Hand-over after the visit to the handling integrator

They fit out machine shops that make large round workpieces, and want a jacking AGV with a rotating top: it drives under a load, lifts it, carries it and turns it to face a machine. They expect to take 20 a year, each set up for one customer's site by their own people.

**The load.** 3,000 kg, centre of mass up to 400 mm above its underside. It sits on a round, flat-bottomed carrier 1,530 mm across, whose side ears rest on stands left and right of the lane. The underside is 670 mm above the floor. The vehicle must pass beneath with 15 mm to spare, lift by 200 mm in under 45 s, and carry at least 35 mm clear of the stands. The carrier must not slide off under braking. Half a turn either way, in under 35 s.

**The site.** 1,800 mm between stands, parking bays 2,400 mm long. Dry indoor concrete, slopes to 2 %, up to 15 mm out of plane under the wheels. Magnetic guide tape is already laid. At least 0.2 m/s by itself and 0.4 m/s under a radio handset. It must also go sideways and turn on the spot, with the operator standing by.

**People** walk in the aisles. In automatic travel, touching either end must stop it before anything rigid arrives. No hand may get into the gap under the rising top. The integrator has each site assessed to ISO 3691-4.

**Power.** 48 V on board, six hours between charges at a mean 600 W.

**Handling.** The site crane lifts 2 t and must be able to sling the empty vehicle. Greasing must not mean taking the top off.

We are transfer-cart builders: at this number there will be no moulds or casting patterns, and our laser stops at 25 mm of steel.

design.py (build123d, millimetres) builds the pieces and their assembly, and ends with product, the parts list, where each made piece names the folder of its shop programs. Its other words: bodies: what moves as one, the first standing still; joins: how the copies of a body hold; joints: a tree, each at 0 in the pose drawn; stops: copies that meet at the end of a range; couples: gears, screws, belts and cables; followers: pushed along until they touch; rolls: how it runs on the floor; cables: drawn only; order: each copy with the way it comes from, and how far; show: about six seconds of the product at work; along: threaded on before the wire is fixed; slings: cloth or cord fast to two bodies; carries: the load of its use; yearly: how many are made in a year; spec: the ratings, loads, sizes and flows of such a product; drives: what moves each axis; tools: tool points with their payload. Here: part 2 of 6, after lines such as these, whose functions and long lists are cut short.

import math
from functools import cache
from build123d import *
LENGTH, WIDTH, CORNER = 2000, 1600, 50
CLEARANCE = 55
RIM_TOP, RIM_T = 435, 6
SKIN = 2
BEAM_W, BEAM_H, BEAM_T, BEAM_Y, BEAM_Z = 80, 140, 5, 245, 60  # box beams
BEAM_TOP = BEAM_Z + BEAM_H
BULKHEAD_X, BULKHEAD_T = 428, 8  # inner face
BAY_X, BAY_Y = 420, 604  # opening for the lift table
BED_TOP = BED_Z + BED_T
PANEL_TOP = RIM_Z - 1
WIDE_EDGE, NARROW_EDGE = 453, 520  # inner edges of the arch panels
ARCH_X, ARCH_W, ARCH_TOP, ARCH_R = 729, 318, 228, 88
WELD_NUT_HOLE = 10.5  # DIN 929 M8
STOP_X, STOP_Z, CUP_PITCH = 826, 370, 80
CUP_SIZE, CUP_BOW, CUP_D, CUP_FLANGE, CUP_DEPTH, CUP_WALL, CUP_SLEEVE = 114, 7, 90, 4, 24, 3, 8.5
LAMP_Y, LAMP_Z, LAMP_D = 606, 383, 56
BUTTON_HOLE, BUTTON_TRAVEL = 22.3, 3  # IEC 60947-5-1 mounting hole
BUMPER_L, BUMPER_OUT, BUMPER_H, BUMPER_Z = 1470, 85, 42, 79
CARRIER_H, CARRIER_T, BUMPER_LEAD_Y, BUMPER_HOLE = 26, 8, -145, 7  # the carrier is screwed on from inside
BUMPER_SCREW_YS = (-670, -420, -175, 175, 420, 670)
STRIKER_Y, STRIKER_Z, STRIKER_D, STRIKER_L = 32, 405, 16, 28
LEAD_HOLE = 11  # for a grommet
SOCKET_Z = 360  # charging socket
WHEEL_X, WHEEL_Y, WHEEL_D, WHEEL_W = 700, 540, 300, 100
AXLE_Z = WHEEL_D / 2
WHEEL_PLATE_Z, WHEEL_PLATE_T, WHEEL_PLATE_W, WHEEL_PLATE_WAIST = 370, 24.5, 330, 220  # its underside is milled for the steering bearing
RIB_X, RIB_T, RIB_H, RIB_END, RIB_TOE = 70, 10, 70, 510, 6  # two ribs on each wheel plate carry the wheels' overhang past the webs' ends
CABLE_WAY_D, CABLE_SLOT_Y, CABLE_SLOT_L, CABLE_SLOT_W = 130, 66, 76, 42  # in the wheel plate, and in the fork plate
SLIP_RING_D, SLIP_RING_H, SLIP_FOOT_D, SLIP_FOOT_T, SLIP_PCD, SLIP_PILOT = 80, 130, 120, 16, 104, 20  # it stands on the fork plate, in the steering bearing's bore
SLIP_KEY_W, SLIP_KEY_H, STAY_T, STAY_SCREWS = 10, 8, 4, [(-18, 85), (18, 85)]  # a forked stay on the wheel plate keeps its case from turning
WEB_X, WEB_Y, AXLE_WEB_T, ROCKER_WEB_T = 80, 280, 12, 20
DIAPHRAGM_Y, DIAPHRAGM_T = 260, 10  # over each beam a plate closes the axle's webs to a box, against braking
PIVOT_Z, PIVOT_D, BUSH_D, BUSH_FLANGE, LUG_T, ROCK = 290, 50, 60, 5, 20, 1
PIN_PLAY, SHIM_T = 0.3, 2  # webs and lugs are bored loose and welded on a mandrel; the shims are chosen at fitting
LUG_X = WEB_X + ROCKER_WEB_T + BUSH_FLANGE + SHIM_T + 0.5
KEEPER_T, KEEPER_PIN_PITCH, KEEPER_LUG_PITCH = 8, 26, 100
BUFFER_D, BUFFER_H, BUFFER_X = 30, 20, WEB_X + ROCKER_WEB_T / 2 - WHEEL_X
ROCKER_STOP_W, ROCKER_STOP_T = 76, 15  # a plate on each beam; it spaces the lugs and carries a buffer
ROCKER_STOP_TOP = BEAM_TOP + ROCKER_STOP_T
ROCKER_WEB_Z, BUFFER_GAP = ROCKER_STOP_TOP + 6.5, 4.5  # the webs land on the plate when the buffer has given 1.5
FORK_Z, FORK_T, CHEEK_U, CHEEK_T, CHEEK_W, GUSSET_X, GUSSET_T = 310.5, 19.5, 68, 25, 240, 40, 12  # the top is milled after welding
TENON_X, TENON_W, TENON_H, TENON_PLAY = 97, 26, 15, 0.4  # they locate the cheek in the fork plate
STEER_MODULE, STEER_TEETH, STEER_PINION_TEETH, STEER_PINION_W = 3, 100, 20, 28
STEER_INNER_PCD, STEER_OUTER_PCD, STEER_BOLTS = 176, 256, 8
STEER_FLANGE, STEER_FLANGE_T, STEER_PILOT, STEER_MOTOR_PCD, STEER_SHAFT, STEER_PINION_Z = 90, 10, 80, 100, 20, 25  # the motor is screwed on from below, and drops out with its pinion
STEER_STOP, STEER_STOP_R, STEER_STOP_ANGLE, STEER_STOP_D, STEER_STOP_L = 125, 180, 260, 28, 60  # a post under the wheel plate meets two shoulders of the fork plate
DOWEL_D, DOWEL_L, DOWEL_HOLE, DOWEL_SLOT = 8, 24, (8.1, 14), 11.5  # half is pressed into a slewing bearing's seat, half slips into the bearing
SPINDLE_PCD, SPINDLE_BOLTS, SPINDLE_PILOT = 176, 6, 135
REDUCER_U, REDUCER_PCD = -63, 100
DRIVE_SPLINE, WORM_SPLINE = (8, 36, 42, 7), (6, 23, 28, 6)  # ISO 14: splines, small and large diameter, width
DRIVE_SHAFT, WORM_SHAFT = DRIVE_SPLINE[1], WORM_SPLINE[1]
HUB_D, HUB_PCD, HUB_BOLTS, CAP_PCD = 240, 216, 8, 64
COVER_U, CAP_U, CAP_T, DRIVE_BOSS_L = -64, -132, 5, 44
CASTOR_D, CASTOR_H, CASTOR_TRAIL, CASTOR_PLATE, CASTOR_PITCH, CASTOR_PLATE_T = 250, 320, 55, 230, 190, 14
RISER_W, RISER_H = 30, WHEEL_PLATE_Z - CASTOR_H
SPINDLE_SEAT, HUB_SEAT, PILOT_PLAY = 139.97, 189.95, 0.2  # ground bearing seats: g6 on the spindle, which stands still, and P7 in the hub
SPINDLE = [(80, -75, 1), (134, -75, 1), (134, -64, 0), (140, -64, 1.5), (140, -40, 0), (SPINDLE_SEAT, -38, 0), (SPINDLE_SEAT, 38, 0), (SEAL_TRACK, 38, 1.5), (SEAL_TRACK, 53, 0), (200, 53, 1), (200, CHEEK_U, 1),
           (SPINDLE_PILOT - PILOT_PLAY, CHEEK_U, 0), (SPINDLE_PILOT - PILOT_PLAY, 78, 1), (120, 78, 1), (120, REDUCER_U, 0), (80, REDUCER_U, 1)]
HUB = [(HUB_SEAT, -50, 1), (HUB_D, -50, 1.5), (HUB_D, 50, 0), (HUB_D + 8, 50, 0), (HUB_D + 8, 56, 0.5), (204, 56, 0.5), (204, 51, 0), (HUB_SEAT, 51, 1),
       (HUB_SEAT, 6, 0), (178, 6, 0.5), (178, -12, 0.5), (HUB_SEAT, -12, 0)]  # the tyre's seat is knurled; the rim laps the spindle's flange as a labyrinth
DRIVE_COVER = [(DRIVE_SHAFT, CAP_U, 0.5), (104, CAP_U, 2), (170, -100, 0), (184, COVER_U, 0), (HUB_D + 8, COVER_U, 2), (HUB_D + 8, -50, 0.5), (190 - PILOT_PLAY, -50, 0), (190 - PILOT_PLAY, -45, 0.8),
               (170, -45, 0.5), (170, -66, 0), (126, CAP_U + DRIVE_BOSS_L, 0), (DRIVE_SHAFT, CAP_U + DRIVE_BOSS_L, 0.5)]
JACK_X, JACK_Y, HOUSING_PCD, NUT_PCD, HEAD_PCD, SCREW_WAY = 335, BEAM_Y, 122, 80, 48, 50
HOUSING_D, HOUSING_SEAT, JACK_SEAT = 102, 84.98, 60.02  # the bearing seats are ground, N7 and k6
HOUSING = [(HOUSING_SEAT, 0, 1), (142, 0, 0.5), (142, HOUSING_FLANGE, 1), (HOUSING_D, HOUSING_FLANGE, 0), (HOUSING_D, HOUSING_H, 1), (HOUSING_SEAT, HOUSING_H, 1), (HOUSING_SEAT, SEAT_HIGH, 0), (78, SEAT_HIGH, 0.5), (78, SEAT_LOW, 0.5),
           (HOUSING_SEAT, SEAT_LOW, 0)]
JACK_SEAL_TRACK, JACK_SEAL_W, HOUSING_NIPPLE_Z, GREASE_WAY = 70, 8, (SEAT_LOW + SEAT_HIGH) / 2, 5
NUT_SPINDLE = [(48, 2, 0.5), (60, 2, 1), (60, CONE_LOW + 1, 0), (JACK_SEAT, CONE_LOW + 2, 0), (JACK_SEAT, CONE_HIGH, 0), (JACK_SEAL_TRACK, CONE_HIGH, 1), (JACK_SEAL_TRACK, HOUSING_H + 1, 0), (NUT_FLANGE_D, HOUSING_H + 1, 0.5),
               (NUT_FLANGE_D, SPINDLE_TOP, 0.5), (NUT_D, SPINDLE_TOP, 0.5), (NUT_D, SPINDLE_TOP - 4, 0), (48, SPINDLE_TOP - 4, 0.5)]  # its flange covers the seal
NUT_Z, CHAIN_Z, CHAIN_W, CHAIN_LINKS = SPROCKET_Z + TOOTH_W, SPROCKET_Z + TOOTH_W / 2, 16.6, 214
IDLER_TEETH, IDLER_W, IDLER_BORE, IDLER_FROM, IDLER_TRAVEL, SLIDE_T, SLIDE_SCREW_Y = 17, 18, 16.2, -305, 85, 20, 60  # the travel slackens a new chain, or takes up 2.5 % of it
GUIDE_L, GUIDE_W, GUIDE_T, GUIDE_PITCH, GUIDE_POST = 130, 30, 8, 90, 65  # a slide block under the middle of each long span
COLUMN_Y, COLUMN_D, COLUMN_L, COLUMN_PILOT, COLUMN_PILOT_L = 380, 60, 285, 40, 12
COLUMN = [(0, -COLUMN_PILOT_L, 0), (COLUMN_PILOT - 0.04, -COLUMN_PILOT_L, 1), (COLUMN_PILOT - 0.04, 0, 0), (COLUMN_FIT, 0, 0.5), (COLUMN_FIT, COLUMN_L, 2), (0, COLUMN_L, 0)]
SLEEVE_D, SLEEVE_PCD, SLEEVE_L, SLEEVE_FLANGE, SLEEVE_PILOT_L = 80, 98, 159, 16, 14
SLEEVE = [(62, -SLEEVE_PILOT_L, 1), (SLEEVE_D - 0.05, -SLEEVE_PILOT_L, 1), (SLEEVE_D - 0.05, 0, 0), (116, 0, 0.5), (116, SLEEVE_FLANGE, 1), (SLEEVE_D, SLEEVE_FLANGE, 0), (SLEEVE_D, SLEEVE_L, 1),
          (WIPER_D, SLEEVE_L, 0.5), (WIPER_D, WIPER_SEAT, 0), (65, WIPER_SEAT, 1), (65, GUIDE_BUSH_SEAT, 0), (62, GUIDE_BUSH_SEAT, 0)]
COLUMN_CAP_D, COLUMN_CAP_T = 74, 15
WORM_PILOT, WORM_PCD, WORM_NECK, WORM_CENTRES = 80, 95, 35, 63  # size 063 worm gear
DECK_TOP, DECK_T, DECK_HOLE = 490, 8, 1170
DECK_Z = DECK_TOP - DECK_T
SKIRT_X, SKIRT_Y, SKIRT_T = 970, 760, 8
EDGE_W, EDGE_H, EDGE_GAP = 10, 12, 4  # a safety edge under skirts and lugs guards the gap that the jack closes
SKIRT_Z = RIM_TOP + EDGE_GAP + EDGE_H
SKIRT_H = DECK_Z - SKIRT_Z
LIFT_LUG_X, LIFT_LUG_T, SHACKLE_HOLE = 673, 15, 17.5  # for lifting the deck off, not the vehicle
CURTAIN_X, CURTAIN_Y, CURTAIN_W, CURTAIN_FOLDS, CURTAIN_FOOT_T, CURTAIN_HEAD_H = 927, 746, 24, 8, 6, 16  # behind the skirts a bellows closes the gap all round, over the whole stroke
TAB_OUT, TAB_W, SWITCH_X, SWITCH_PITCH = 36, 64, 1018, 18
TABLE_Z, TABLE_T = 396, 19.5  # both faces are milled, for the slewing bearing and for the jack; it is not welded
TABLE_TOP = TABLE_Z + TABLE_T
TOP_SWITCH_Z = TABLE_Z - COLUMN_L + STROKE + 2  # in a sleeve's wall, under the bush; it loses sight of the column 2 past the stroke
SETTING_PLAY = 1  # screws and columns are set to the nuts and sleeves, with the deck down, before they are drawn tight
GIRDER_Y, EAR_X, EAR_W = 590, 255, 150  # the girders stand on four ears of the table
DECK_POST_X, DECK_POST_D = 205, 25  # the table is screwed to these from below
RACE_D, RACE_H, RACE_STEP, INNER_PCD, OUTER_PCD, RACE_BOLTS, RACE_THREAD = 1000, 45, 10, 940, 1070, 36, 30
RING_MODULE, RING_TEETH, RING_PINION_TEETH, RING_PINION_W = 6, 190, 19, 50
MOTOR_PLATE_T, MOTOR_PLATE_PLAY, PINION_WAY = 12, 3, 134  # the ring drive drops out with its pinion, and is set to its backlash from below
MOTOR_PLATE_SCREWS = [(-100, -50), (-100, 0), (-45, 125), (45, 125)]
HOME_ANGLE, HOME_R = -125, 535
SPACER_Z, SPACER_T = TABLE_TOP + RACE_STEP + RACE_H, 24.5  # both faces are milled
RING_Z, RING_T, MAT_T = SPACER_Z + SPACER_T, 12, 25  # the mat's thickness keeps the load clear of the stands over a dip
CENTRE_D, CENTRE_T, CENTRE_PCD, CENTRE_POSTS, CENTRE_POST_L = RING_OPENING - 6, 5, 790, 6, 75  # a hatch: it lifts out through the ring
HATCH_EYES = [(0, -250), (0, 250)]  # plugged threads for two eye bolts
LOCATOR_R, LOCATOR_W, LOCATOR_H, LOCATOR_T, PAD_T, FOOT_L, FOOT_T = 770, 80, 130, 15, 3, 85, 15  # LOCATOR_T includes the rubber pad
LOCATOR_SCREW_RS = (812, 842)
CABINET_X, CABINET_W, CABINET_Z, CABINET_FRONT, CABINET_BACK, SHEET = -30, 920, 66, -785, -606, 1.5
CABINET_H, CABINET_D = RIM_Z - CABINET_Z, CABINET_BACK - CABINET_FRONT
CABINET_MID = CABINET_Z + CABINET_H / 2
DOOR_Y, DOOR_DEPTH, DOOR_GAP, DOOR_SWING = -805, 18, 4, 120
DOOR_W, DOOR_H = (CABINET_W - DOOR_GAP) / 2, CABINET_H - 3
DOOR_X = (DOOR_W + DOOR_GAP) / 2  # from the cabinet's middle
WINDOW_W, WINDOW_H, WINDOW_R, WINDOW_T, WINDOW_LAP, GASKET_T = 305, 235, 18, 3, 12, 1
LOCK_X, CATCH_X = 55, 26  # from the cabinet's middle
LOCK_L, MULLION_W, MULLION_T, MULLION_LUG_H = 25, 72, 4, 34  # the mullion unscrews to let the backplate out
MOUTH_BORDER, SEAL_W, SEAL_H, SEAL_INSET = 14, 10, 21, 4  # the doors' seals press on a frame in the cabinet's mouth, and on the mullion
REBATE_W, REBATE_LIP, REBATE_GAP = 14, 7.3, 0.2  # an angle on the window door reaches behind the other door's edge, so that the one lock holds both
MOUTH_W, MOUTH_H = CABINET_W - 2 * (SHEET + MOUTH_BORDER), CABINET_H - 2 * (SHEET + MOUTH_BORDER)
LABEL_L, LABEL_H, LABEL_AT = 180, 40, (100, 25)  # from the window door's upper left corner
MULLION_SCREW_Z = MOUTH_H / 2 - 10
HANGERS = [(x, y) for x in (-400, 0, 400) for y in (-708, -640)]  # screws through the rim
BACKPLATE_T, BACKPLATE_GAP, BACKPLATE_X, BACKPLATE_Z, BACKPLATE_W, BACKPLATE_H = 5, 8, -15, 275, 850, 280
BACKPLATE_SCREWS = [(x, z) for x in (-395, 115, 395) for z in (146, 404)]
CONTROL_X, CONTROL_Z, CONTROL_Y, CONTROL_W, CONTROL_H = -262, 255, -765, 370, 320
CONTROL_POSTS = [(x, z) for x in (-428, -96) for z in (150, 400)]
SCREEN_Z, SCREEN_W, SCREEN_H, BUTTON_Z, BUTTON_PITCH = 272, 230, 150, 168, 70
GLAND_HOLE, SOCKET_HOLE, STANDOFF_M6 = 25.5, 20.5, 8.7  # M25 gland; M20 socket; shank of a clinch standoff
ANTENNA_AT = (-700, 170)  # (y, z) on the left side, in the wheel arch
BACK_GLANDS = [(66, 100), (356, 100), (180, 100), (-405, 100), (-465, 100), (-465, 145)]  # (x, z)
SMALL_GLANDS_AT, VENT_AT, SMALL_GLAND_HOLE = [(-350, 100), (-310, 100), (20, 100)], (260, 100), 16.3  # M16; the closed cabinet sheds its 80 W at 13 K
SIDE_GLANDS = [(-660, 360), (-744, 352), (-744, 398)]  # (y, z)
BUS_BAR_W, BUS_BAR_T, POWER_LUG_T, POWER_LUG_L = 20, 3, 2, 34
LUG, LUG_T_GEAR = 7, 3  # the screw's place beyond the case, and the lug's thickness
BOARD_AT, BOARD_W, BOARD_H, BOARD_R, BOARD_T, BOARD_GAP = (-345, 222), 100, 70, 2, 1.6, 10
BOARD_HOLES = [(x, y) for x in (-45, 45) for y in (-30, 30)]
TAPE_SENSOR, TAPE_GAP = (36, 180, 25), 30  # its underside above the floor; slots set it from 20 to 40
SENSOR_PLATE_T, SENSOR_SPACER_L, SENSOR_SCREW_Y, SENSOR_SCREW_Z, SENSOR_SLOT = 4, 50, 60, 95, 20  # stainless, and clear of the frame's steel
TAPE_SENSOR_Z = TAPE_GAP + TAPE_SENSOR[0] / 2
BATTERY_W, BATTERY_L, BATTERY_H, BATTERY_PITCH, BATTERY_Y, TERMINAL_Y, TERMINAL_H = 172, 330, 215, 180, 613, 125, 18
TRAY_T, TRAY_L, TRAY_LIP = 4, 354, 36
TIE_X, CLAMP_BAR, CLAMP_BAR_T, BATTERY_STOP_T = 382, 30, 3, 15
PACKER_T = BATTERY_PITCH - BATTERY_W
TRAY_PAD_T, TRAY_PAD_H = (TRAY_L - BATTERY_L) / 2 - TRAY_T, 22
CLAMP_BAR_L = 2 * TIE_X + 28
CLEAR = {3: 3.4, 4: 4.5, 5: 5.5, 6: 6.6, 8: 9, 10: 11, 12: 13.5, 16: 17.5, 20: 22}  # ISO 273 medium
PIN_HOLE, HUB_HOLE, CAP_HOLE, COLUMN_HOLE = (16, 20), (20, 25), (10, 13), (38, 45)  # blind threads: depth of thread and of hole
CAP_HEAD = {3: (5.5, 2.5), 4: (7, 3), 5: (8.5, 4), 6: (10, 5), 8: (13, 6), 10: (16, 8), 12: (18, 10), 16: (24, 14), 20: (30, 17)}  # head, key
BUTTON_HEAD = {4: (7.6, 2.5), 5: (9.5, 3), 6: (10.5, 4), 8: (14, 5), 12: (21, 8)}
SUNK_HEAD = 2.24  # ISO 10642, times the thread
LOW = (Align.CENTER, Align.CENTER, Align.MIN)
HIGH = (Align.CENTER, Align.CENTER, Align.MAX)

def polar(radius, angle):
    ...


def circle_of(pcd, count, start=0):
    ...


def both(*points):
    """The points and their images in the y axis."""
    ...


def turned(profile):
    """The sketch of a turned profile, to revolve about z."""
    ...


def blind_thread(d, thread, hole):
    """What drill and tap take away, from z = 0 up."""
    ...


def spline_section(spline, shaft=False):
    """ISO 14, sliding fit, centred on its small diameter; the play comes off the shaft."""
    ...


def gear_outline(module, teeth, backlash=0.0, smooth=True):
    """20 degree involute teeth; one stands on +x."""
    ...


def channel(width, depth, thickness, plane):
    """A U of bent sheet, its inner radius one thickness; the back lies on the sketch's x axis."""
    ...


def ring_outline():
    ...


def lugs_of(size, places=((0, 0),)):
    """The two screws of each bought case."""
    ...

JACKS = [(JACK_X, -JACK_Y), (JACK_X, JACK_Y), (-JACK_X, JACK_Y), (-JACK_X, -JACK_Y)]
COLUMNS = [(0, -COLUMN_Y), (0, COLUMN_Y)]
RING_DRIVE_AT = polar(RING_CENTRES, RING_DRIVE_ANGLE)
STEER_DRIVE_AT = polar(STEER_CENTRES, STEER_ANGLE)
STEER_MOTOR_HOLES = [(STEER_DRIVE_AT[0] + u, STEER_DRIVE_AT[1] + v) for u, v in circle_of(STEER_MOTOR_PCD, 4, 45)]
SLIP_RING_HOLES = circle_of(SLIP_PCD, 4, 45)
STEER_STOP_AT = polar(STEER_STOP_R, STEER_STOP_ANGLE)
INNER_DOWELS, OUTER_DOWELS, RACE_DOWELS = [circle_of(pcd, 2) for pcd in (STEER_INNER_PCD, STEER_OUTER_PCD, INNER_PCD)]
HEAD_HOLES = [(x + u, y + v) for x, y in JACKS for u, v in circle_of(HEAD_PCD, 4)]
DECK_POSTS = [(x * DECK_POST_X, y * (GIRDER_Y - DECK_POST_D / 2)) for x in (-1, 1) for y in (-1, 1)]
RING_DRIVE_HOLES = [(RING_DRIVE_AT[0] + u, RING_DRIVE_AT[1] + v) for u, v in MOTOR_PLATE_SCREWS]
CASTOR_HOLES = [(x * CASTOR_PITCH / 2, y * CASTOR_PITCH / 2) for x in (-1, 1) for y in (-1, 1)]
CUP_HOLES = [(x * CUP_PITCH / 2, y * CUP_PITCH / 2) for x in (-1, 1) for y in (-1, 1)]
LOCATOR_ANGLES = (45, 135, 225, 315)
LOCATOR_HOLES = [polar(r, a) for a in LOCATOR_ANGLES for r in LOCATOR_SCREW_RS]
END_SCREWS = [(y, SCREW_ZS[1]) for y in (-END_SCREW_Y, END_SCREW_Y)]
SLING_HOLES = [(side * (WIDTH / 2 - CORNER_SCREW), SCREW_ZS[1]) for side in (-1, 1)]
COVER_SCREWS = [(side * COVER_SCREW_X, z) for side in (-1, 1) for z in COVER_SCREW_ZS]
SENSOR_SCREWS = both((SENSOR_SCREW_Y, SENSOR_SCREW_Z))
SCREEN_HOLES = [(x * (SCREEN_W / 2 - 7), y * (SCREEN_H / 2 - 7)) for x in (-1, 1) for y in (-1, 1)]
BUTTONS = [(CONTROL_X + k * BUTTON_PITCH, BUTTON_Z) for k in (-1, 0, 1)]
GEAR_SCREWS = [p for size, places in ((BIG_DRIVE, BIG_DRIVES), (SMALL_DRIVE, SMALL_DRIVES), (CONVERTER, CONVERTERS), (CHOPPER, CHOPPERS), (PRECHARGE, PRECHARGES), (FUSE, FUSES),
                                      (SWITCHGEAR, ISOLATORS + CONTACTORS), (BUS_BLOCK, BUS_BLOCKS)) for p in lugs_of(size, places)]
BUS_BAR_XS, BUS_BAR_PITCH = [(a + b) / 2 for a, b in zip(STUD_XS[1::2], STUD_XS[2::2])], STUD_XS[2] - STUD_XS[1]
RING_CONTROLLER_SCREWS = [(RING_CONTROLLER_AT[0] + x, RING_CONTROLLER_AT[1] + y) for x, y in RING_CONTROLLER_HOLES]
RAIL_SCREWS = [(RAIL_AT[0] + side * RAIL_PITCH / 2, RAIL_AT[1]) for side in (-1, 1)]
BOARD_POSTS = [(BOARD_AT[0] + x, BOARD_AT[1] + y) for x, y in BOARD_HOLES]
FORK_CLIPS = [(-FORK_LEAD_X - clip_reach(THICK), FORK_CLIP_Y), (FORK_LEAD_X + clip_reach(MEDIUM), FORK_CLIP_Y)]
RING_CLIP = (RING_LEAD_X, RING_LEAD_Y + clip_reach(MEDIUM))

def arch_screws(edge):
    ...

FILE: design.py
def make_sensor_plate():
    """Its origin is on the floor."""
    with BuildPart() as plate:
        with BuildSketch():
            with Locations((0, TAPE_GAP + 4)):
                RectangleRounded(TAPE_SENSOR[1] + 4 * LUG + 4, SENSOR_SCREW_Z + SENSOR_SLOT - TAPE_GAP - 4, 5, align=(Align.CENTER, Align.MIN))
            with Locations(*SENSOR_SCREWS):
                SlotCenterToCenter(SENSOR_SLOT, CLEAR[5], rotation=90, mode=Mode.SUBTRACT)
            with Locations(*[(y, TAPE_SENSOR_Z) for _, y in lugs_of(TAPE_SENSOR)]):
                Circle(4 / 2, mode=Mode.SUBTRACT)
        extrude(amount=SENSOR_PLATE_T)
    return plate.part


def make_battery_tray():
    with BuildPart() as tray:
        extrude(channel(TRAY_L, TRAY_LIP, TRAY_T, Plane.YZ), amount=BULKHEAD_X, both=True)
        with GridLocations(BATTERY_PITCH, 0, 4, 1):  # drains
            Hole(40)
    return tray.part


def make_battery_stop():
    with BuildPart() as stop:
        Box(2 * (TIE_X - 1.5 * BATTERY_PITCH - PACKER_T) - BATTERY_W, 120, BATTERY_STOP_T, align=LOW)
        Hole(8 / 2)
    return stop.part


def make_battery_packer():
    """Foam; the five take up 2 mm more or less in each battery's width."""
    with BuildPart() as packer:
        Box(100, 180, PACKER_T, align=(Align.CENTER, Align.MIN, Align.MIN))
    return packer.part


def make_tray_pad():
    """Foam along each lip of the tray, above its bend; the two take up the batteries' length."""
    with BuildPart() as pad:
        Box(4 * BATTERY_PITCH, TRAY_PAD_H, TRAY_PAD_T, align=(Align.CENTER, Align.MIN, Align.MIN))
    return pad.part


def make_battery_clamp_bar():
    with BuildPart() as bar:
        with BuildSketch(Plane.YZ):
            RectangleRounded(CLAMP_BAR, CLAMP_BAR, 1.5 * CLAMP_BAR_T)
            RectangleRounded(CLAMP_BAR - 2 * CLAMP_BAR_T, CLAMP_BAR - 2 * CLAMP_BAR_T, CLAMP_BAR_T / 2, mode=Mode.SUBTRACT)
        extrude(amount=CLAMP_BAR_L / 2, both=True)
        with GridLocations(2 * TIE_X, 0, 2, 1):
            Hole(CLEAR[8] / 2)
    return bar.part


# ================================================================ wheel plates and rocker
def make_wheel_plate():
    """The drive module hangs at -y, the castor at +y."""
    tail, neck, module = CASTOR_PLATE / 2 + 5, WEB_Y + 70, lambda points: [(x, y - WHEEL_Y) for x, y in points]
    with BuildPart() as plate:
        with BuildSketch():
            Polygon(*both(*module([polar(WHEEL_PLATE_W / 2, 20)]), (WHEEL_PLATE_WAIST / 2, -neck), (WHEEL_PLATE_WAIST / 2, neck), (tail, WHEEL_Y - tail), (tail, WHEEL_Y + tail)), align=None)
            with Locations((0, -WHEEL_Y)):
                Circle(WHEEL_PLATE_W / 2)
                SlotCenterPoint((0, 0), STEER_STOP_AT, STEER_STOP_D + 16)
            RectangleRounded(2 * RIB_X - 20, 2 * DIAPHRAGM_Y - 20, 40, mode=Mode.SUBTRACT)
            with GridLocations(0, 2 * (DIAPHRAGM_Y + 75), 1, 2):
                RectangleRounded(2 * RIB_X - 30, 100, 30, mode=Mode.SUBTRACT)
            for holes, d in (([(0, -WHEEL_Y), (0, WHEEL_Y)], CABLE_WAY_D), (module(circle_of(STEER_OUTER_PCD, STEER_BOLTS, 22.5)), CLEAR[10]), (module(OUTER_DOWELS), DOWEL_D), (module(STAY_SCREWS), 6),
                             (module([STEER_STOP_AT]) + [(x, y + WHEEL_Y) for x, y in CASTOR_HOLES], 12)):
                with Locations(*holes):
                    Circle(d / 2, mode=Mode.SUBTRACT)
        extrude(amount=WHEEL_PLATE_T)
    return plate.part


def make_wheel_plate_rib():
    with BuildPart() as rib:
        with BuildSketch():
            Polygon(*both((RIB_END, 0), (RIB_END, RIB_TOE), (WEB_Y, RIB_H)), align=None)
        extrude(amount=RIB_T)
    return rib.part


def make_axle_diaphragm():
    """Its corners are cut to clear the webs' welds."""
    with BuildPart() as diaphragm:
        with BuildSketch() as outline:
            Rectangle(2 * WEB_X, WHEEL_PLATE_Z - BEAM_TOP, align=(Align.CENTER, Align.MIN))
            chamfer(outline.vertices(), 10)
        extrude(amount=DIAPHRAGM_T)
    return diaphragm.part


def make_slip_ring_stay():
    """Its origin is on the steering axis."""
    near, (x, y) = SLIP_RING_D / 2 + 2, STAY_SCREWS[1]
    with BuildPart() as stay:
        with BuildSketch():
            with Locations((0, near)):
                RectangleRounded(2 * x + 24, y + 12 - near, 5, align=(Align.CENTER, Align.MIN))
                Rectangle(SLIP_KEY_W + PILOT_PLAY, 2 * SLIP_KEY_H, mode=Mode.SUBTRACT)
            with Locations(*STAY_SCREWS):
                Circle(CLEAR[6] / 2, mode=Mode.SUBTRACT)
        extrude(amount=STAY_T)
    return stay.part


def make_axle_web():
    with BuildPart() as web:
        with BuildSketch():
            with Locations((0, BEAM_TOP)):
                Rectangle(2 * WEB_Y, WHEEL_PLATE_Z - BEAM_TOP, align=(Align.CENTER, Align.MIN))
            with Locations((0, (BEAM_TOP + WHEEL_PLATE_Z) / 2 - 10)):
                SlotOverall(340, 80, mode=Mode.SUBTRACT)
        extrude(amount=AXLE_WEB_T)
    return web.part


def make_rocker_web():
    """Its origin is on the pivot."""
    with BuildPart() as web:
        with BuildSketch():
            with Locations((0, ROCKER_WEB_Z - PIVOT_Z)):
                Rectangle(2 * WEB_Y, WHEEL_PLATE_Z - ROCKER_WEB_Z, align=(Align.CENTER, Align.MIN))
            with Locations(*both((150, 0))):
                SlotOverall(110, 60, mode=Mode.SUBTRACT)
            with Locations(*both((BEAM_Y, ROCKER_STOP_TOP - PIVOT_Z))):  # over the buffers
                RectangleRounded(BUFFER_D + 10, 2 * (BUFFER_H + BUFFER_GAP), 3, mode=Mode.SUBTRACT)
            Circle(BUSH_D / 2, mode=Mode.SUBTRACT)
        extrude(amount=ROCKER_WEB_T)
    return web.part


def make_rocker_stop():
    with BuildPart() as stop:
        Box(2 * LUG_X, ROCKER_STOP_W, ROCKER_STOP_T, align=LOW)
        with Locations((BUFFER_X + WHEEL_X, 0)):
            Hole(8 / 2)
    return stop.part


def make_pivot_lug():
    foot = BEAM_TOP - PIVOT_Z
    with BuildPart() as lug:
        with BuildSketch():
            Polygon(*both((WEB_Y, foot), (WEB_Y, foot + 35), (75, 58)), align=None)
            Circle(PIVOT_D / 2, mode=Mode.SUBTRACT)
            with GridLocations(KEEPER_LUG_PITCH, 0, 2, 1):
                Circle(8 / 2, mode=Mode.SUBTRACT)
        extrude(amount=LUG_T)
    return lug.part


PIN_D, PIN_L = PIVOT_D - PIN_PLAY, 2 * (LUG_X + LUG_T)
PIVOT_PIN = [(0, 0, 0), (PIN_D, 0, 1), (PIN_D, PIN_L, 2), (0, PIN_L, 0)]


def make_pivot_pin():
    with BuildPart() as pin:
        revolve(turned(PIVOT_PIN))
        with GridLocations(KEEPER_PIN_PITCH, 0, 2, 1):
            add(blind_thread(8, *PIN_HOLE), mode=Mode.SUBTRACT)
    return pin.part


def make_keeper():
    with BuildPart() as keeper:
        with BuildSketch():
            SlotCenterToCenter(KEEPER_LUG_PITCH, 36)
            for pitch in (KEEPER_PIN_PITCH, KEEPER_LUG_PITCH):
                with GridLocations(pitch, 0, 2, 1):
                    Circle(CLEAR[8] / 2, mode=Mode.SUBTRACT)
        extrude(amount=KEEPER_T)
    return keeper.part


def make_castor_riser():
    with BuildPart() as riser:
        Box(RISER_W, CASTOR_PLATE, RISER_H, align=LOW)
        with GridLocations(0, CASTOR_PITCH, 1, 2):
            Hole(CLEAR[12] / 2)
    return riser.part


# ================================================================ drive module
def make_fork_plate():
    half = CHEEK_W / 2 + 5
    # Each shoulder runs outward, where it meets the post's side
    shoulder = lambda way: [Vector(polar(STEER_STOP_R + out, STEER_STOP_ANGLE + way * STEER_STOP)) + Vector(polar(STEER_STOP_D / 2, STEER_STOP_ANGLE + way * (STEER_STOP + 90))) for out in (-22, 18)]
    with BuildPart() as plate:
        with BuildSketch():
            with BuildLine():
                ThreePointArc((-half, 0), (0, -half), (half, 0))
                FilletPolyline((half, 0), *shoulder(1), (162, 180), (142, 200), (60, 200), (-95, 178), *shoulder(-1)[::-1], (-half, 100), (-half, 0), radius=4)
            make_face()
            with Locations((0, CABLE_SLOT_Y)):
                RectangleRounded(CABLE_SLOT_W, CABLE_SLOT_L, 12, mode=Mode.SUBTRACT)
            with Locations(*both((TENON_X, CHEEK_U + CHEEK_T / 2))):
                Rectangle(TENON_W + TENON_PLAY, CHEEK_T + TENON_PLAY, mode=Mode.SUBTRACT)
            for holes, d in ((circle_of(STEER_INNER_PCD, STEER_BOLTS, 22.5), 10), (INNER_DOWELS, DOWEL_D), (FORK_CLIPS + SLIP_RING_HOLES, 5), ([(0, 0)], SLIP_PILOT),
                             ([STEER_DRIVE_AT], STEER_PILOT), (STEER_MOTOR_HOLES, 6)):
                with Locations(*holes):
                    Circle(d / 2, mode=Mode.SUBTRACT)
        extrude(amount=FORK_T)
    return plate.part


def make_fork_cheek():
    """Its origin is on the wheel's axis."""
    top, nose = FORK_Z - AXLE_Z, 105
    with BuildPart() as cheek:
        with BuildSketch():
            Circle(nose)
            Polygon(*both(polar(nose, -5), (CHEEK_W / 2, top)), align=None)
            with Locations(*both((TENON_X, top))):
                Rectangle(TENON_W, 2 * TENON_H)
            with Locations((0, top)):  # cable way
                RectangleRounded(CABLE_SLOT_W + 4, 60, 12, mode=Mode.SUBTRACT)
            Circle(SPINDLE_PILOT / 2, mode=Mode.SUBTRACT)
            with Locations(*circle_of(SPINDLE_PCD, SPINDLE_BOLTS, 30)):
                Circle(CLEAR[12] / 2, mode=Mode.SUBTRACT)
        extrude(amount=CHEEK_T)
    return cheek.part


def make_fork_gusset():
    with BuildPart() as gusset:
        with BuildSketch():
            Polygon((0, -12), (0, -80), (12, -80), (70, -12), (70, 0), (12, 0), align=None)
        extrude(amount=GUSSET_T)
    return gusset.part


def make_spindle():
    """The nose carries M140 x 2 for the lock nut."""
    with BuildPart() as spindle:
        revolve(turned(SPINDLE))
        with Locations((0, 0, CHEEK_U)):
            with PolarLocations(SPINDLE_PCD / 2, SPINDLE_BOLTS, 30):
                Cylinder(12 / 2, 15, align=HIGH, mode=Mode.SUBTRACT)
        with Locations((0, 0, REDUCER_U)):
            with PolarLocations(REDUCER_PCD / 2, 4, 45):
                Cylinder(CLEAR[10] / 2, 12, align=HIGH, mode=Mode.SUBTRACT)
    return spindle.part


def make_hub():
    with BuildPart() as hub:
        revolve(turned(HUB))
        with Locations((0, 0, -WHEEL_W / 2)):
            with PolarLocations(HUB_PCD / 2, HUB_BOLTS):
                add(blind_thread(10, *HUB_HOLE), mode=Mode.SUBTRACT)
    return hub.part


def make_drive_cover():
    with BuildPart() as cover:
        revolve(turned(DRIVE_COVER))
        extrude(Pos(0, 0, CAP_U) * spline_section(DRIVE_SPLINE), amount=DRIVE_BOSS_L, dir=(0, 0, 1), mode=Mode.SUBTRACT)
        with Locations((0, 0, CAP_U)):
            with PolarLocations(CAP_PCD / 2, 3, 60):
                add(blind_thread(5, *CAP_HOLE), mode=Mode.SUBTRACT)
        with PolarLocations(HUB_PCD / 2, HUB_BOLTS):
            Hole(CLEAR[10] / 2, depth=-CAP_U)
    return cover.part


def make_hub_cap():
    with BuildPart() as cap:
        with BuildSketch():
            Circle(45)
            with PolarLocations(CAP_PCD / 2, 3, 60):
                Circle(CLEAR[5] / 2, mode=Mode.SUBTRACT)
        extrude(amount=CAP_T)
    return cap.part


def pinion_profile(module, teeth, width, bore):
    return [(bore, 0, 0.5), (module * (teeth + 2), 0, 1), (module * (teeth + 2), width, 1), (bore, width, 0.5)]


def pinion(module, teeth, width, bore, backlash):
    with BuildPart() as gear:
        revolve(turned(pinion_profile(module, teeth, width, bore)))
        extrude(gear_outline(module, teeth, backlash), amount=width, dir=(0, 0, 1), mode=Mode.INTERSECT)
    return gear.part


STEER_PINION = (STEER_MODULE, STEER_PINION_TEETH, STEER_PINION_W, STEER_SHAFT, 0.2)
STEER_KEYWAY = (6, 12.8)  # DIN 6885: width, and floor from the axis
RING_PINION = (RING_MODULE, RING_PINION_TEETH, RING_PINION_W, WORM_SHAFT, 0.3)


def make_steering_pinion():
    with BuildPart() as gear:
        add(pinion(*STEER_PINION))
        Box(STEER_KEYWAY[1], STEER_KEYWAY[0], STEER_PINION_W, align=(Align.MIN, Align.CENTER, Align.MIN), mode=Mode.SUBTRACT)
    return gear.part


def make_ring_pinion():
    with BuildPart() as gear:
        add(pinion(*RING_PINION))
        extrude(spline_section(WORM_SPLINE), amount=RING_PINION_W, dir=(0, 0, 1), mode=Mode.SUBTRACT)
    return gear.part


# ================================================================ jack
def make_jack_housing():
    with BuildPart() as housing:
        revolve(turned(HOUSING))
        with PolarLocations(HOUSING_PCD / 2, 4, 45):
            Hole(CLEAR[10] / 2)
        with Locations(Plane.YZ):  # for the grease nipple
            with Locations((0, HOUSING_NIPPLE_Z)):
                Cylinder(6 / 2, HOUSING_D, align=LOW, mode=Mode.SUBTRACT)
    return housing.part


def make_nut_spindle():
    """The foot carries M60 x 2 for the lock nut."""
    with BuildPart() as spindle:
        revolve(turned(NUT_SPINDLE))
        with PolarLocations(NUT_PCD / 2, 4):
            Hole(8 / 2)
    return spindle.part


def make_chain_guide():
    with BuildPart() as guide:
        with BuildSketch():
            RectangleRounded(GUIDE_L, GUIDE_W, 5)
        extrude(amount=GUIDE_T)
        with Locations((0, 0, GUIDE_T)):
            with GridLocations(GUIDE_PITCH, 0, 2, 1):
                CounterSinkHole(CLEAR[6] / 2, SUNK_HEAD * 6 / 2, counter_sink_angle=90)
    return guide.part


def make_guide_column():
    with BuildPart() as column:
        revolve(turned(COLUMN))
        with Locations((0, 0, -COLUMN_PILOT_L)):
            add(blind_thread(20, *COLUMN_HOLE), mode=Mode.SUBTRACT)
    return column.part


def make_column_cap():
    with BuildPart() as cap:
        Cylinder(COLUMN_CAP_D / 2, COLUMN_CAP_T, align=LOW)
        Hole(CLEAR[20] / 2)
    return cap.part


def make_guide_sleeve():
    with BuildPart() as sleeve:
        revolve(turned(SLEEVE))
        with PolarLocations(SLEEVE_PCD / 2, 4, 45):
            Hole(CLEAR[8] / 2)
        with Locations(Plane.YZ):  # M12 x 1 for the top switch
            with Locations((0, TOP_SWITCH_Z - BED_TOP)):
                Cylinder(12 / 2, SLEEVE_D, align=HIGH, mode=Mode.SUBTRACT)
    return sleeve.part


def make_idler_slide():
    """Its origin is on the idler's axis. It is pushed in against the chain and clamped."""
    with BuildPart() as slide:
        with BuildSketch():
            with Locations((-IDLER_TRAVEL / 2, 0)):
                RectangleRounded(IDLER_TRAVEL + 50, 2 * SLIDE_SCREW_Y + 50, 10)
            with Locations((-IDLER_TRAVEL - 20, 0)):
                RectangleRounded(2 * IDLER_TRAVEL - 10, 2 * SLIDE_SCREW_Y - 50, 15, mode=Mode.SUBTRACT)
            with Locations(*[(-IDLER_TRAVEL / 2, side * SLIDE_SCREW_Y) for side in (-1, 1)]):
                SlotCenterToCenter(IDLER_TRAVEL, 14.5, mode=Mode.SUBTRACT)
            Circle(12 / 2, mode=Mode.SUBTRACT)
        extrude(amount=SLIDE_T)
    return slide.part


POST_SHOULDER, POST_PILOT = CHAIN_Z - IDLER_W / 2 - BED_TOP - SLIDE_T, IDLER_BORE - 0.06
IDLER_POST = [(12.5, 0, 0.5), (36, 0, 0.5), (36, POST_SHOULDER - 3, 1), (25, POST_SHOULDER - 3, 0), (25, POST_SHOULDER, 0.5), (POST_PILOT, POST_SHOULDER, 0), (POST_PILOT, POST_SHOULDER + IDLER_W - 1, 0.5),
              (12.5, POST_SHOULDER + IDLER_W - 1, 0.3)]


def make_idler_post():
    with BuildPart() as post:
        revolve(turned(IDLER_POST))
    return post.part


# ================================================================ deck and ring
def make_deck():
    with BuildPart() as deck:
        with BuildSketch():
            RectangleRounded(LENGTH, WIDTH, CORNER)
            with Locations((LENGTH / 2, 0)):  # tab for the limit switch
                RectangleRounded(2 * TAB_OUT, TAB_W, 6)
            Circle(DECK_HOLE / 2, mode=Mode.SUBTRACT)
            with Locations(RING_DRIVE_AT):
                Circle(68, mode=Mode.SUBTRACT)
        extrude(amount=DECK_T)
        with Locations((SWITCH_X, 0, DECK_T)):
            with GridLocations(0, SWITCH_PITCH, 1, 2):
                CounterSinkHole(CLEAR[5] / 2, SUNK_HEAD * 5 / 2, counter_sink_angle=90)
    return deck.part


def make_side_skirt():
    with BuildPart() as skirt:
        Box(2 * SKIRT_X, SKIRT_H, SKIRT_T, align=(Align.CENTER, Align.MIN, Align.MIN))
    return skirt.part


def make_end_skirt():
    with BuildPart() as skirt:
        Box(2 * (SKIRT_Y - SKIRT_T), SKIRT_H, SKIRT_T, align=(Align.CENTER, Align.MIN, Align.MIN))
        with Locations((0, SKIRT_H / 2)):  # for the limit switch's lead
            Hole(LEAD_HOLE / 2)
    return skirt.part


def make_lifting_lug():
    reach = WIDTH / 2 - SKIRT_Y - 1
    with BuildPart() as lug:
        Box(reach, SKIRT_H, LIFT_LUG_T, align=(Align.MIN, Align.MAX, Align.MIN))
        with Locations((20, -SKIRT_H / 2)):
            Hole(SHACKLE_HOLE / 2)
    return lug.part


def make_girder():
    heel, end = EAR_X + EAR_W / 2, CURTAIN_X - CURTAIN_W - 30
    with BuildPart() as girder:
        with BuildSketch():
            Polygon(*both((heel, TABLE_TOP), (BAY_X - 10, RIM_TOP + EDGE_GAP), (end, SKIRT_Z), (end, DECK_Z)), align=None)
        extrude(amount=SKIRT_T)
    return girder.part

def make_deck_post():
    with BuildPart() as post:
        Cylinder(DECK_POST_D / 2, DECK_Z - TABLE_TOP, align=LOW)
        add(blind_thread(10, *HUB_HOLE), mode=Mode.SUBTRACT)
    return post.part


def make_table():
    ear_x, ear_y = BAY_X - 4, BAY_Y - 3
    with BuildPart() as table:
        with BuildSketch():
            Circle(RACE_D / 2 - 4)
            with GridLocations(2 * EAR_X, 2 * ear_y - 300, 2, 2):
                RectangleRounded(EAR_W, 300, 10)
            with Locations((ear_x - 100, 175 - ear_y)):  # over the ring drive
                RectangleRounded(200, 350, 10)
            with Locations(Vector(RING_DRIVE_AT) + (100 - PINION_WAY / 2, PINION_WAY / 2 - 100)):
                RectangleRounded(200, 200, PINION_WAY / 2, mode=Mode.SUBTRACT)
            Circle(310, mode=Mode.SUBTRACT)
            for holes, d in ((COLUMNS, COLUMN_PILOT + SETTING_PLAY), (HEAD_HOLES, CLEAR[8]), (DECK_POSTS, CLEAR[10]), (RACE_DOWELS, DOWEL_D), ([RING_CLIP], 5),
                             (circle_of(INNER_PCD, RACE_BOLTS, 5) + RING_DRIVE_HOLES + [polar(HOME_R, HOME_ANGLE)], 12), (circle_of(CENTRE_PCD, CENTRE_POSTS) + JACKS, 6)):
                with Locations(*holes):
                    Circle(d / 2, mode=Mode.SUBTRACT)
        extrude(amount=TABLE_T)
    return table.part


def make_ring_motor_plate():
    """Its origin is on the pinion's axis."""
    with BuildPart() as plate:
        with BuildSketch() as outline:
            Polygon((-120, -70), (70, -70), (70, 145), (-65, 145), (-120, 20), align=None)
            fillet(outline.vertices(), 15)
            for holes, d in (([(0, 0)], WORM_PILOT + 0.6), (circle_of(WORM_PCD, 4, 45), CLEAR[8]), (MOTOR_PLATE_SCREWS, 12 + MOTOR_PLATE_PLAY)):
                with Locations(*holes):
                    Circle(d / 2, mode=Mode.SUBTRACT)
        extrude(amount=MOTOR_PLATE_T)
    return plate.part


def make_centre_plate():
    with BuildPart() as plate:
        with BuildSketch():
            Circle(CENTRE_D / 2)
            with Locations(*HATCH_EYES):
                Circle(8 / 2, mode=Mode.SUBTRACT)
        extrude(amount=CENTRE_T)
        with Locations((0, 0, CENTRE_T)):
            with PolarLocations(CENTRE_PCD / 2, CENTRE_POSTS):
                CounterSinkHole(CLEAR[6] / 2, SUNK_HEAD * 6 / 2, counter_sink_angle=90)
    return plate.part


def make_ring_spacer():
    with BuildPart() as spacer:
        with BuildSketch():
            Circle(OUTER_PCD / 2 + 21)
            Circle(OUTER_PCD / 2 - 21, mode=Mode.SUBTRACT)
            with PolarLocations(OUTER_PCD / 2, RACE_BOLTS):
                Circle(CLEAR[12] / 2, mode=Mode.SUBTRACT)
        extrude(amount=SPACER_T)
    return spacer.part


def make_ring():
    with BuildPart() as ring:
        extrude(ring_outline(), amount=RING_T)
        with Locations(*LOCATOR_HOLES):
            Hole(12 / 2)
        with Locations((0, 0, RING_T)):
            with PolarLocations(OUTER_PCD / 2, RACE_BOLTS):
                CounterSinkHole(CLEAR[12] / 2, SUNK_HEAD * 12 / 2, counter_sink_angle=90)
    return ring.part


def make_ring_mat():
    with BuildPart() as mat:
        extrude(ring_outline(), amount=MAT_T)
        with PolarLocations(LOCATOR_R + (LOCATOR_T + FOOT_L) / 2, 4, LOCATOR_ANGLES[0]):
            Box(LOCATOR_T + FOOT_L + 6, LOCATOR_W + 3, MAT_T, align=LOW, mode=Mode.SUBTRACT)
    return mat.part


def make_locator_foot():
    with BuildPart() as foot:
        with BuildSketch():
            Rectangle(FOOT_L, LOCATOR_W, align=(Align.MIN, Align.CENTER))
            with Locations((sum(LOCATOR_SCREW_RS) / 2 - LOCATOR_R - LOCATOR_T, 0)):
                SlotCenterToCenter(LOCATOR_SCREW_RS[1] - LOCATOR_SCREW_RS[0] + 8, CLEAR[12], mode=Mode.SUBTRACT)
        extrude(amount=FOOT_T)
    return foot.part


def locator_face(thickness):
    with BuildPart() as face:
        with BuildSketch() as outline:
            Rectangle(LOCATOR_W, LOCATOR_H, align=(Align.CENTER, Align.MIN))
            fillet(outline.vertices().group_by(Axis.Y)[-1], 3)
        extrude(amount=thickness)
    return face.part


def make_locator_upright():
    return locator_face(LOCATOR_T - PAD_T)


def make_locator_pad():
    return locator_face(PAD_T)


# ================================================================ panels
def arch_panel(edge):
    with BuildPart() as panel:
        with BuildSketch():
            with Locations((edge, CLEARANCE)):
                Rectangle(LENGTH / 2 - CORNER - edge, PANEL_TOP - CLEARANCE, align=Align.MIN)
            with Locations((ARCH_X, 0)):
                RectangleRounded(ARCH_W, 2 * ARCH_TOP, ARCH_R, mode=Mode.SUBTRACT)
            with Locations(*arch_screws(edge)):
                Circle(CLEAR[8] / 2, mode=Mode.SUBTRACT)
            with Locations((STOP_X, STOP_Z)):
                Circle(CUP_D / 2 + 0.5, mode=Mode.SUBTRACT)
                with Locations(*CUP_HOLES):
                    Circle(CLEAR[6] / 2, mode=Mode.SUBTRACT)
        extrude(amount=SKIN)
    return panel.part


def make_wide_arch_panel():
    return arch_panel(WIDE_EDGE)


def make_narrow_arch_panel():
    return arch_panel(NARROW_EDGE)


def end_panel(striker):
    with BuildPart() as panel:
        with BuildSketch():
            with Locations((0, CLEARANCE)):
                Rectangle(WIDTH - 2 * CORNER, PANEL_TOP - CLEARANCE, align=(Align.CENTER, Align.MIN))
            for holes, d in ((END_SCREWS + striker, CLEAR[8]), (SLING_HOLES, CLEAR[12]), ([(y, BUMPER_Z) for y in BUMPER_SCREW_YS], BUMPER_HOLE), (both((LAMP_Y, LAMP_Z)), BUTTON_HOLE),
                             ([(BUMPER_LEAD_Y, BUMPER_Z)], LEAD_HOLE)):
                with Locations(*holes):
                    Circle(d / 2, mode=Mode.SUBTRACT)
        extrude(amount=SKIN)
    return panel.part


def make_right_end_panel():
    return end_panel([(STRIKER_Y, STRIKER_Z)])


def make_left_end_panel():
    return end_panel([])


def make_battery_cover():
    with BuildPart() as cover:
        with BuildSketch():
            with Locations((0, CLEARANCE)):
                Rectangle(2 * (WIDE_EDGE - 2), PANEL_TOP - CLEARANCE, align=(Align.CENTER, Align.MIN))
            with Locations(*COVER_SCREWS):
                Circle(CLEAR[8] / 2, mode=Mode.SUBTRACT)
            with Locations((0, SOCKET_Z)):
                Circle(32.5 / 2, mode=Mode.SUBTRACT)
            with Locations(*both((220, SOCKET_Z - 10)), *both((220, 140))):  # the batteries breathe here
                with GridLocations(0, 16, 1, 4):
                    SlotOverall(200, 6, mode=Mode.SUBTRACT)
        extrude(amount=SKIN)
    return cover.part


def make_button_cup():
    corner = (CUP_SIZE / 2 - CUP_BOW) * math.sqrt(2)
    with BuildPart() as cup:
        with BuildSketch() as outline:
            with BuildLine():
                for side in range(0, 360, 90):
                    ThreePointArc(polar(corner, side - 45), polar(CUP_SIZE / 2, side), polar(corner, side + 45))
            make_face()
            fillet(outline.vertices(), 14)
            with Locations(*CUP_HOLES):  # steel sleeves take the screws' force
                Circle((CUP_SLEEVE + 0.3) / 2, mode=Mode.SUBTRACT)
        extrude(amount=CUP_FLANGE)
        fillet(cup.faces().sort_by(Axis.Z)[-1].outer_wire().edges(), 2)
        Cylinder(CUP_D / 2, CUP_DEPTH, align=HIGH)
        with Locations((0, 0, CUP_WALL - CUP_DEPTH)):
            Cone(CUP_D / 2 - CUP_WALL - 2, CUP_D / 2 - CUP_WALL, CUP_DEPTH + CUP_FLANGE - CUP_WALL, align=LOW, mode=Mode.SUBTRACT)
        Hole(BUTTON_HOLE / 2 + 0.15)
    return cup.part


def make_bumper_carrier():
    with BuildPart() as carrier:
        Box(BUMPER_L - 60, CARRIER_H, CARRIER_T, align=LOW)
        with Locations((BUMPER_LEAD_Y, 0)):
            Hole(LEAD_HOLE / 2)
        with Locations(*[(y, 0) for y in BUMPER_SCREW_YS]):
            Hole(6 / 2)
    return carrier.part


def make_rating_plate():
    with BuildPart() as plate:
        with BuildSketch():
            RectangleRounded(115, 92, 4)
        extrude(amount=0.8)
    return plate.part


def make_door_label():
    with BuildPart() as label:
        with BuildSketch():
            RectangleRounded(LABEL_L, LABEL_H, 3)
        extrude(amount=1)
    return label.part


# ================================================================ cabinet
def make_cabinet_shell():
    """Floor, back and roof in one U; its origin is the middle of the back's outside, z points to the doors."""
    with BuildPart() as shell:
        extrude(channel(CABINET_H, CABINET_D, SHEET, Plane.YZ), amount=CABINET_W / 2 - SHEET, both=True)
        for holes, d in ((BACK_GLANDS, GLAND_HOLE), ([*SMALL_GLANDS_AT, VENT_AT], SMALL_GLAND_HOLE), (BACKPLATE_SCREWS, STANDOFF_M6)):
            with Locations(*[(x - CABINET_X, z - CABINET_MID) for x, z in holes]):
                Cylinder(d / 2, SHEET, align=LOW, mode=Mode.SUBTRACT)
        with Locations(*[Location((x - CABINET_X, CABINET_H / 2, CABINET_BACK - y), (90, 0, 0)) for x, y in HANGERS]):
            Cylinder(8.7 / 2, SHEET, align=LOW, mode=Mode.SUBTRACT)  # for clinch nuts M6
    return shell.part


def cabinet_side(glands, antennas=()):
    with BuildPart() as side:
        with BuildSketch():
            with Locations((CABINET_FRONT, CABINET_Z)):
                Rectangle(CABINET_D, CABINET_H, align=Align.MIN)
            for place, d in [(p, GLAND_HOLE) for p in glands] + [(p, SOCKET_HOLE) for p in antennas]:
                with Locations(place):
                    Circle(d / 2, mode=Mode.SUBTRACT)
        extrude(amount=SHEET)
    return side.part


def make_right_cabinet_side():
    return cabinet_side(SIDE_GLANDS)


def make_left_cabinet_side():
    return cabinet_side(SIDE_GLANDS[-1:], [ANTENNA_AT])


def make_cabinet_frame():
    with BuildPart() as frame:
        with BuildSketch():
            Rectangle(MOUTH_W + 2 * MOUTH_BORDER, MOUTH_H + 2 * MOUTH_BORDER)
            RectangleRounded(MOUTH_W, MOUTH_H, 3, mode=Mode.SUBTRACT)
        extrude(amount=MULLION_T)
    return frame.part


def make_mullion():
    with BuildPart() as mullion:
        Box(MULLION_W, MOUTH_H - 0.6, MULLION_T, align=LOW)
        with GridLocations(2 * CATCH_X, 0, 2, 1):
            with Locations((0, 60)):
                Hole(4 / 2)
        with GridLocations(2 * CATCH_X, 2 * MULLION_SCREW_Z, 2, 2):
            Hole(CLEAR[5] / 2)
    return mullion.part


def make_mullion_lug():
    """It lies behind the frame, which is at +y."""
    with BuildPart() as lug:
        with Locations((0, CABINET_H / 2 - SHEET - MULLION_SCREW_Z)):
            Box(MULLION_W, MULLION_LUG_H, MULLION_T, align=(Align.CENTER, Align.MAX, Align.MIN))
        with GridLocations(2 * CATCH_X, 0, 2, 1):
            Hole(4 / 2)
    return lug.part


def door():
    """A pan; its face lies on z = 0, the flanges stand toward +z."""
    with BuildPart() as pan:
        extrude(channel(DOOR_W, DOOR_DEPTH, SHEET, Plane.XZ), amount=DOOR_H / 2 - 2 * SHEET, both=True)
        extrude(channel(DOOR_H, DOOR_DEPTH, SHEET, Plane.YZ), amount=DOOR_W / 2 - 2 * SHEET, both=True)
    return pan.part


def make_window_door():
    with BuildPart() as leaf:
        add(door())
        with BuildSketch():
            RectangleRounded(WINDOW_W, WINDOW_H, WINDOW_R)
        extrude(amount=SHEET, mode=Mode.SUBTRACT)
    return leaf.part


def make_lock_door():
    with BuildPart() as leaf:
        add(door())
        with BuildSketch():
            with Locations((LOCK_X - DOOR_X, 0)):  # double-D hole of a 19 mm cam lock
                Circle(19.3 / 2)
                Rectangle(16.3, 20, mode=Mode.INTERSECT)
        extrude(amount=SHEET, mode=Mode.SUBTRACT)
    return leaf.part


def make_door_rebate():
    """Its wide leg lies on the window door's edge."""
    with BuildPart() as rebate:
        extrude(channel(2 * REBATE_W, REBATE_LIP, SHEET, Plane.XZ), amount=DOOR_H / 2 - 10, both=True)
        split(bisect_by=Plane.YZ)
    return rebate.part


def make_window():
    with BuildPart() as pane:
        with BuildSketch():
            RectangleRounded(WINDOW_W + 2 * WINDOW_LAP, WINDOW_H + 2 * WINDOW_LAP, WINDOW_R + WINDOW_LAP)
        extrude(amount=WINDOW_T)
    return pane.part


def make_window_gasket():
    with BuildPart() as gasket:
        with BuildSketch():
            RectangleRounded(WINDOW_W + 2 * WINDOW_LAP, WINDOW_H + 2 * WINDOW_LAP, WINDOW_R + WINDOW_LAP)
            RectangleRounded(WINDOW_W, WINDOW_H, WINDOW_R, mode=Mode.SUBTRACT)
        extrude(amount=GASKET_T)
    return gasket.part


def make_backplate():
    with BuildPart() as plate:
        with BuildSketch():
            with Locations((BACKPLATE_X, BACKPLATE_Z)):
                RectangleRounded(BACKPLATE_W, BACKPLATE_H, 5)
            for holes, d in ((BACKPLATE_SCREWS, CLEAR[6]), (CONTROL_POSTS, 5), (GEAR_SCREWS + RING_CONTROLLER_SCREWS + RAIL_SCREWS, 4), (BOARD_POSTS, 3)):
                with Locations(*holes):
                    Circle(d / 2, mode=Mode.SUBTRACT)
        extrude(amount=BACKPLATE_T)
    return plate.part


def make_bus_bar():
    with BuildPart() as bar:
        with BuildSketch():
            SlotCenterToCenter(BUS_BAR_PITCH, BUS_BAR_W)
            with GridLocations(BUS_BAR_PITCH, 0, 2, 1):
                Circle(CLEAR[8] / 2, mode=Mode.SUBTRACT)
        extrude(amount=BUS_BAR_T)
    return bar.part


def make_control_panel():
    with BuildPart() as panel:
        with BuildSketch():
            with Locations((CONTROL_X, CONTROL_Z)):
                RectangleRounded(CONTROL_W, CONTROL_H, 5)
            with Locations((CONTROL_X, SCREEN_Z)):
                Rectangle(SCREEN_W - 28, SCREEN_H - 28, mode=Mode.SUBTRACT)
                with Locations(*SCREEN_HOLES):
                    Circle(CLEAR[4] / 2, mode=Mode.SUBTRACT)
            for holes, d in ((BUTTONS, BUTTON_HOLE), (CONTROL_POSTS, CLEAR[5])):
                with Locations(*holes):
                    Circle(d / 2, mode=Mode.SUBTRACT)
        extrude(amount=SKIN)
    return panel.part


def make_output_board():
    with BuildPart() as board:
        with BuildSketch():
            RectangleRounded(BOARD_W, BOARD_H, BOARD_R)
            with Locations(*BOARD_HOLES):
                Circle(3.2 / 2, mode=Mode.SUBTRACT)
        extrude(amount=BOARD_T)
    return board.part


# ================================================================ bought: fasteners
def shank(d, length):
    return [(d, 0, 0), (d, -length, min(0.1 * d, 0.6)), (0, -length, 0)]


def socket(part, key, top, depth):
    with BuildPart() as screw:
        add(part)
        with BuildSketch(Plane.XY.offset(top)):
            RegularPolygon(key / 2, 6, major_radius=False)
        extrude(amount=-depth, mode=Mode.SUBTRACT)
    return screw.part


@cache
def make_cap_screw(d, length):
    head, key = CAP_HEAD[d]
    with BuildPart() as screw:
        revolve(turned([(0, d, 0), (head, d, 0.09 * d), (head, 0, 0), *shank(d, length)]))
    return socket(screw.part, key, d, 0.55 * d)


@cache
def make_button_screw(d, length):
    head, key = BUTTON_HEAD[d]
    with BuildPart() as screw:
        revolve(turned([(0, 0.55 * d, 0), (0.48 * head, 0.55 * d, 0), (0.72 * head, 0.41 * d, 0), (0.9 * head, 0.24 * d, 0), (head, 0.08 * d, 0), (head, 0, 0), *shank(d, length)]))
    return socket(screw.part, key, 0.55 * d, 0.33 * d)


@cache
def make_sunk_screw(d, length):
    with BuildPart() as screw:
        revolve(turned([(0, 0, 0), (SUNK_HEAD * d, 0, 0), (d, (1 - SUNK_HEAD) * d / 2, 0), *shank(d, length)[1:]]))
    return socket(screw.part, {5: 3, 6: 4, 12: 8}[d], 0, 0.38 * d)


def make_dowel():
    with BuildPart() as dowel:
        revolve(turned([(0, 0, 0), (DOWEL_D, 0, 0.8), (DOWEL_D, DOWEL_L, 0.8), (0, DOWEL_L, 0)]))
    return dowel.part


def make_rod(d, length):
    with BuildPart() as rod:
        revolve(turned([(0, 0, 0), *shank(d, length)]))
    return rod.part


def make_set_screw(d, length):
    return socket(make_rod(d, length), d / 2, 0, 0.3 * d)


def make_nut(d, flats, height):
    with BuildPart() as nut:
        with BuildSketch():
            RegularPolygon(flats / 2, 6, major_radius=False)
            Circle(d / 2, mode=Mode.SUBTRACT)
        extrude(amount=height)
    return nut.part


def make_insert_nut(d):
    flats, height, collar, top = {6: (10, 5.2, 9.4, 7), 8: (13, 6.8, 12.2, 9.2)}[d]
    with BuildPart() as nut:
        add(make_nut(d, flats, height))
        revolve(turned([(d, height, 0), (collar, height, 0), (collar, top, 0.7), (d, top, 0)]))
    return nut.part


def make_weld_nut():
    with BuildPart() as nut:
        add(make_nut(8, 14, 6.5))
        revolve(turned([(8, -0.9, 0), (WELD_NUT_HOLE - 0.1, -0.9, 0), (WELD_NUT_HOLE - 0.1, 0, 0), (8, 0, 0)]))
    return nut.part


def make_sleeve(bore, outside, height):
    with BuildPart() as sleeve:
        Cylinder(outside / 2, height, align=LOW)
        Hole(bore / 2)
    return sleeve.part


def make_slotted_nut(d, outside, height):
    with BuildPart() as nut:
        Cylinder(outside / 2, height, align=LOW)
        Hole(d / 2)
        with PolarLocations(outside / 2, 4):
            Box(0.35 * (outside - d), 0.1 * outside, height, align=LOW, mode=Mode.SUBTRACT)
    return nut.part
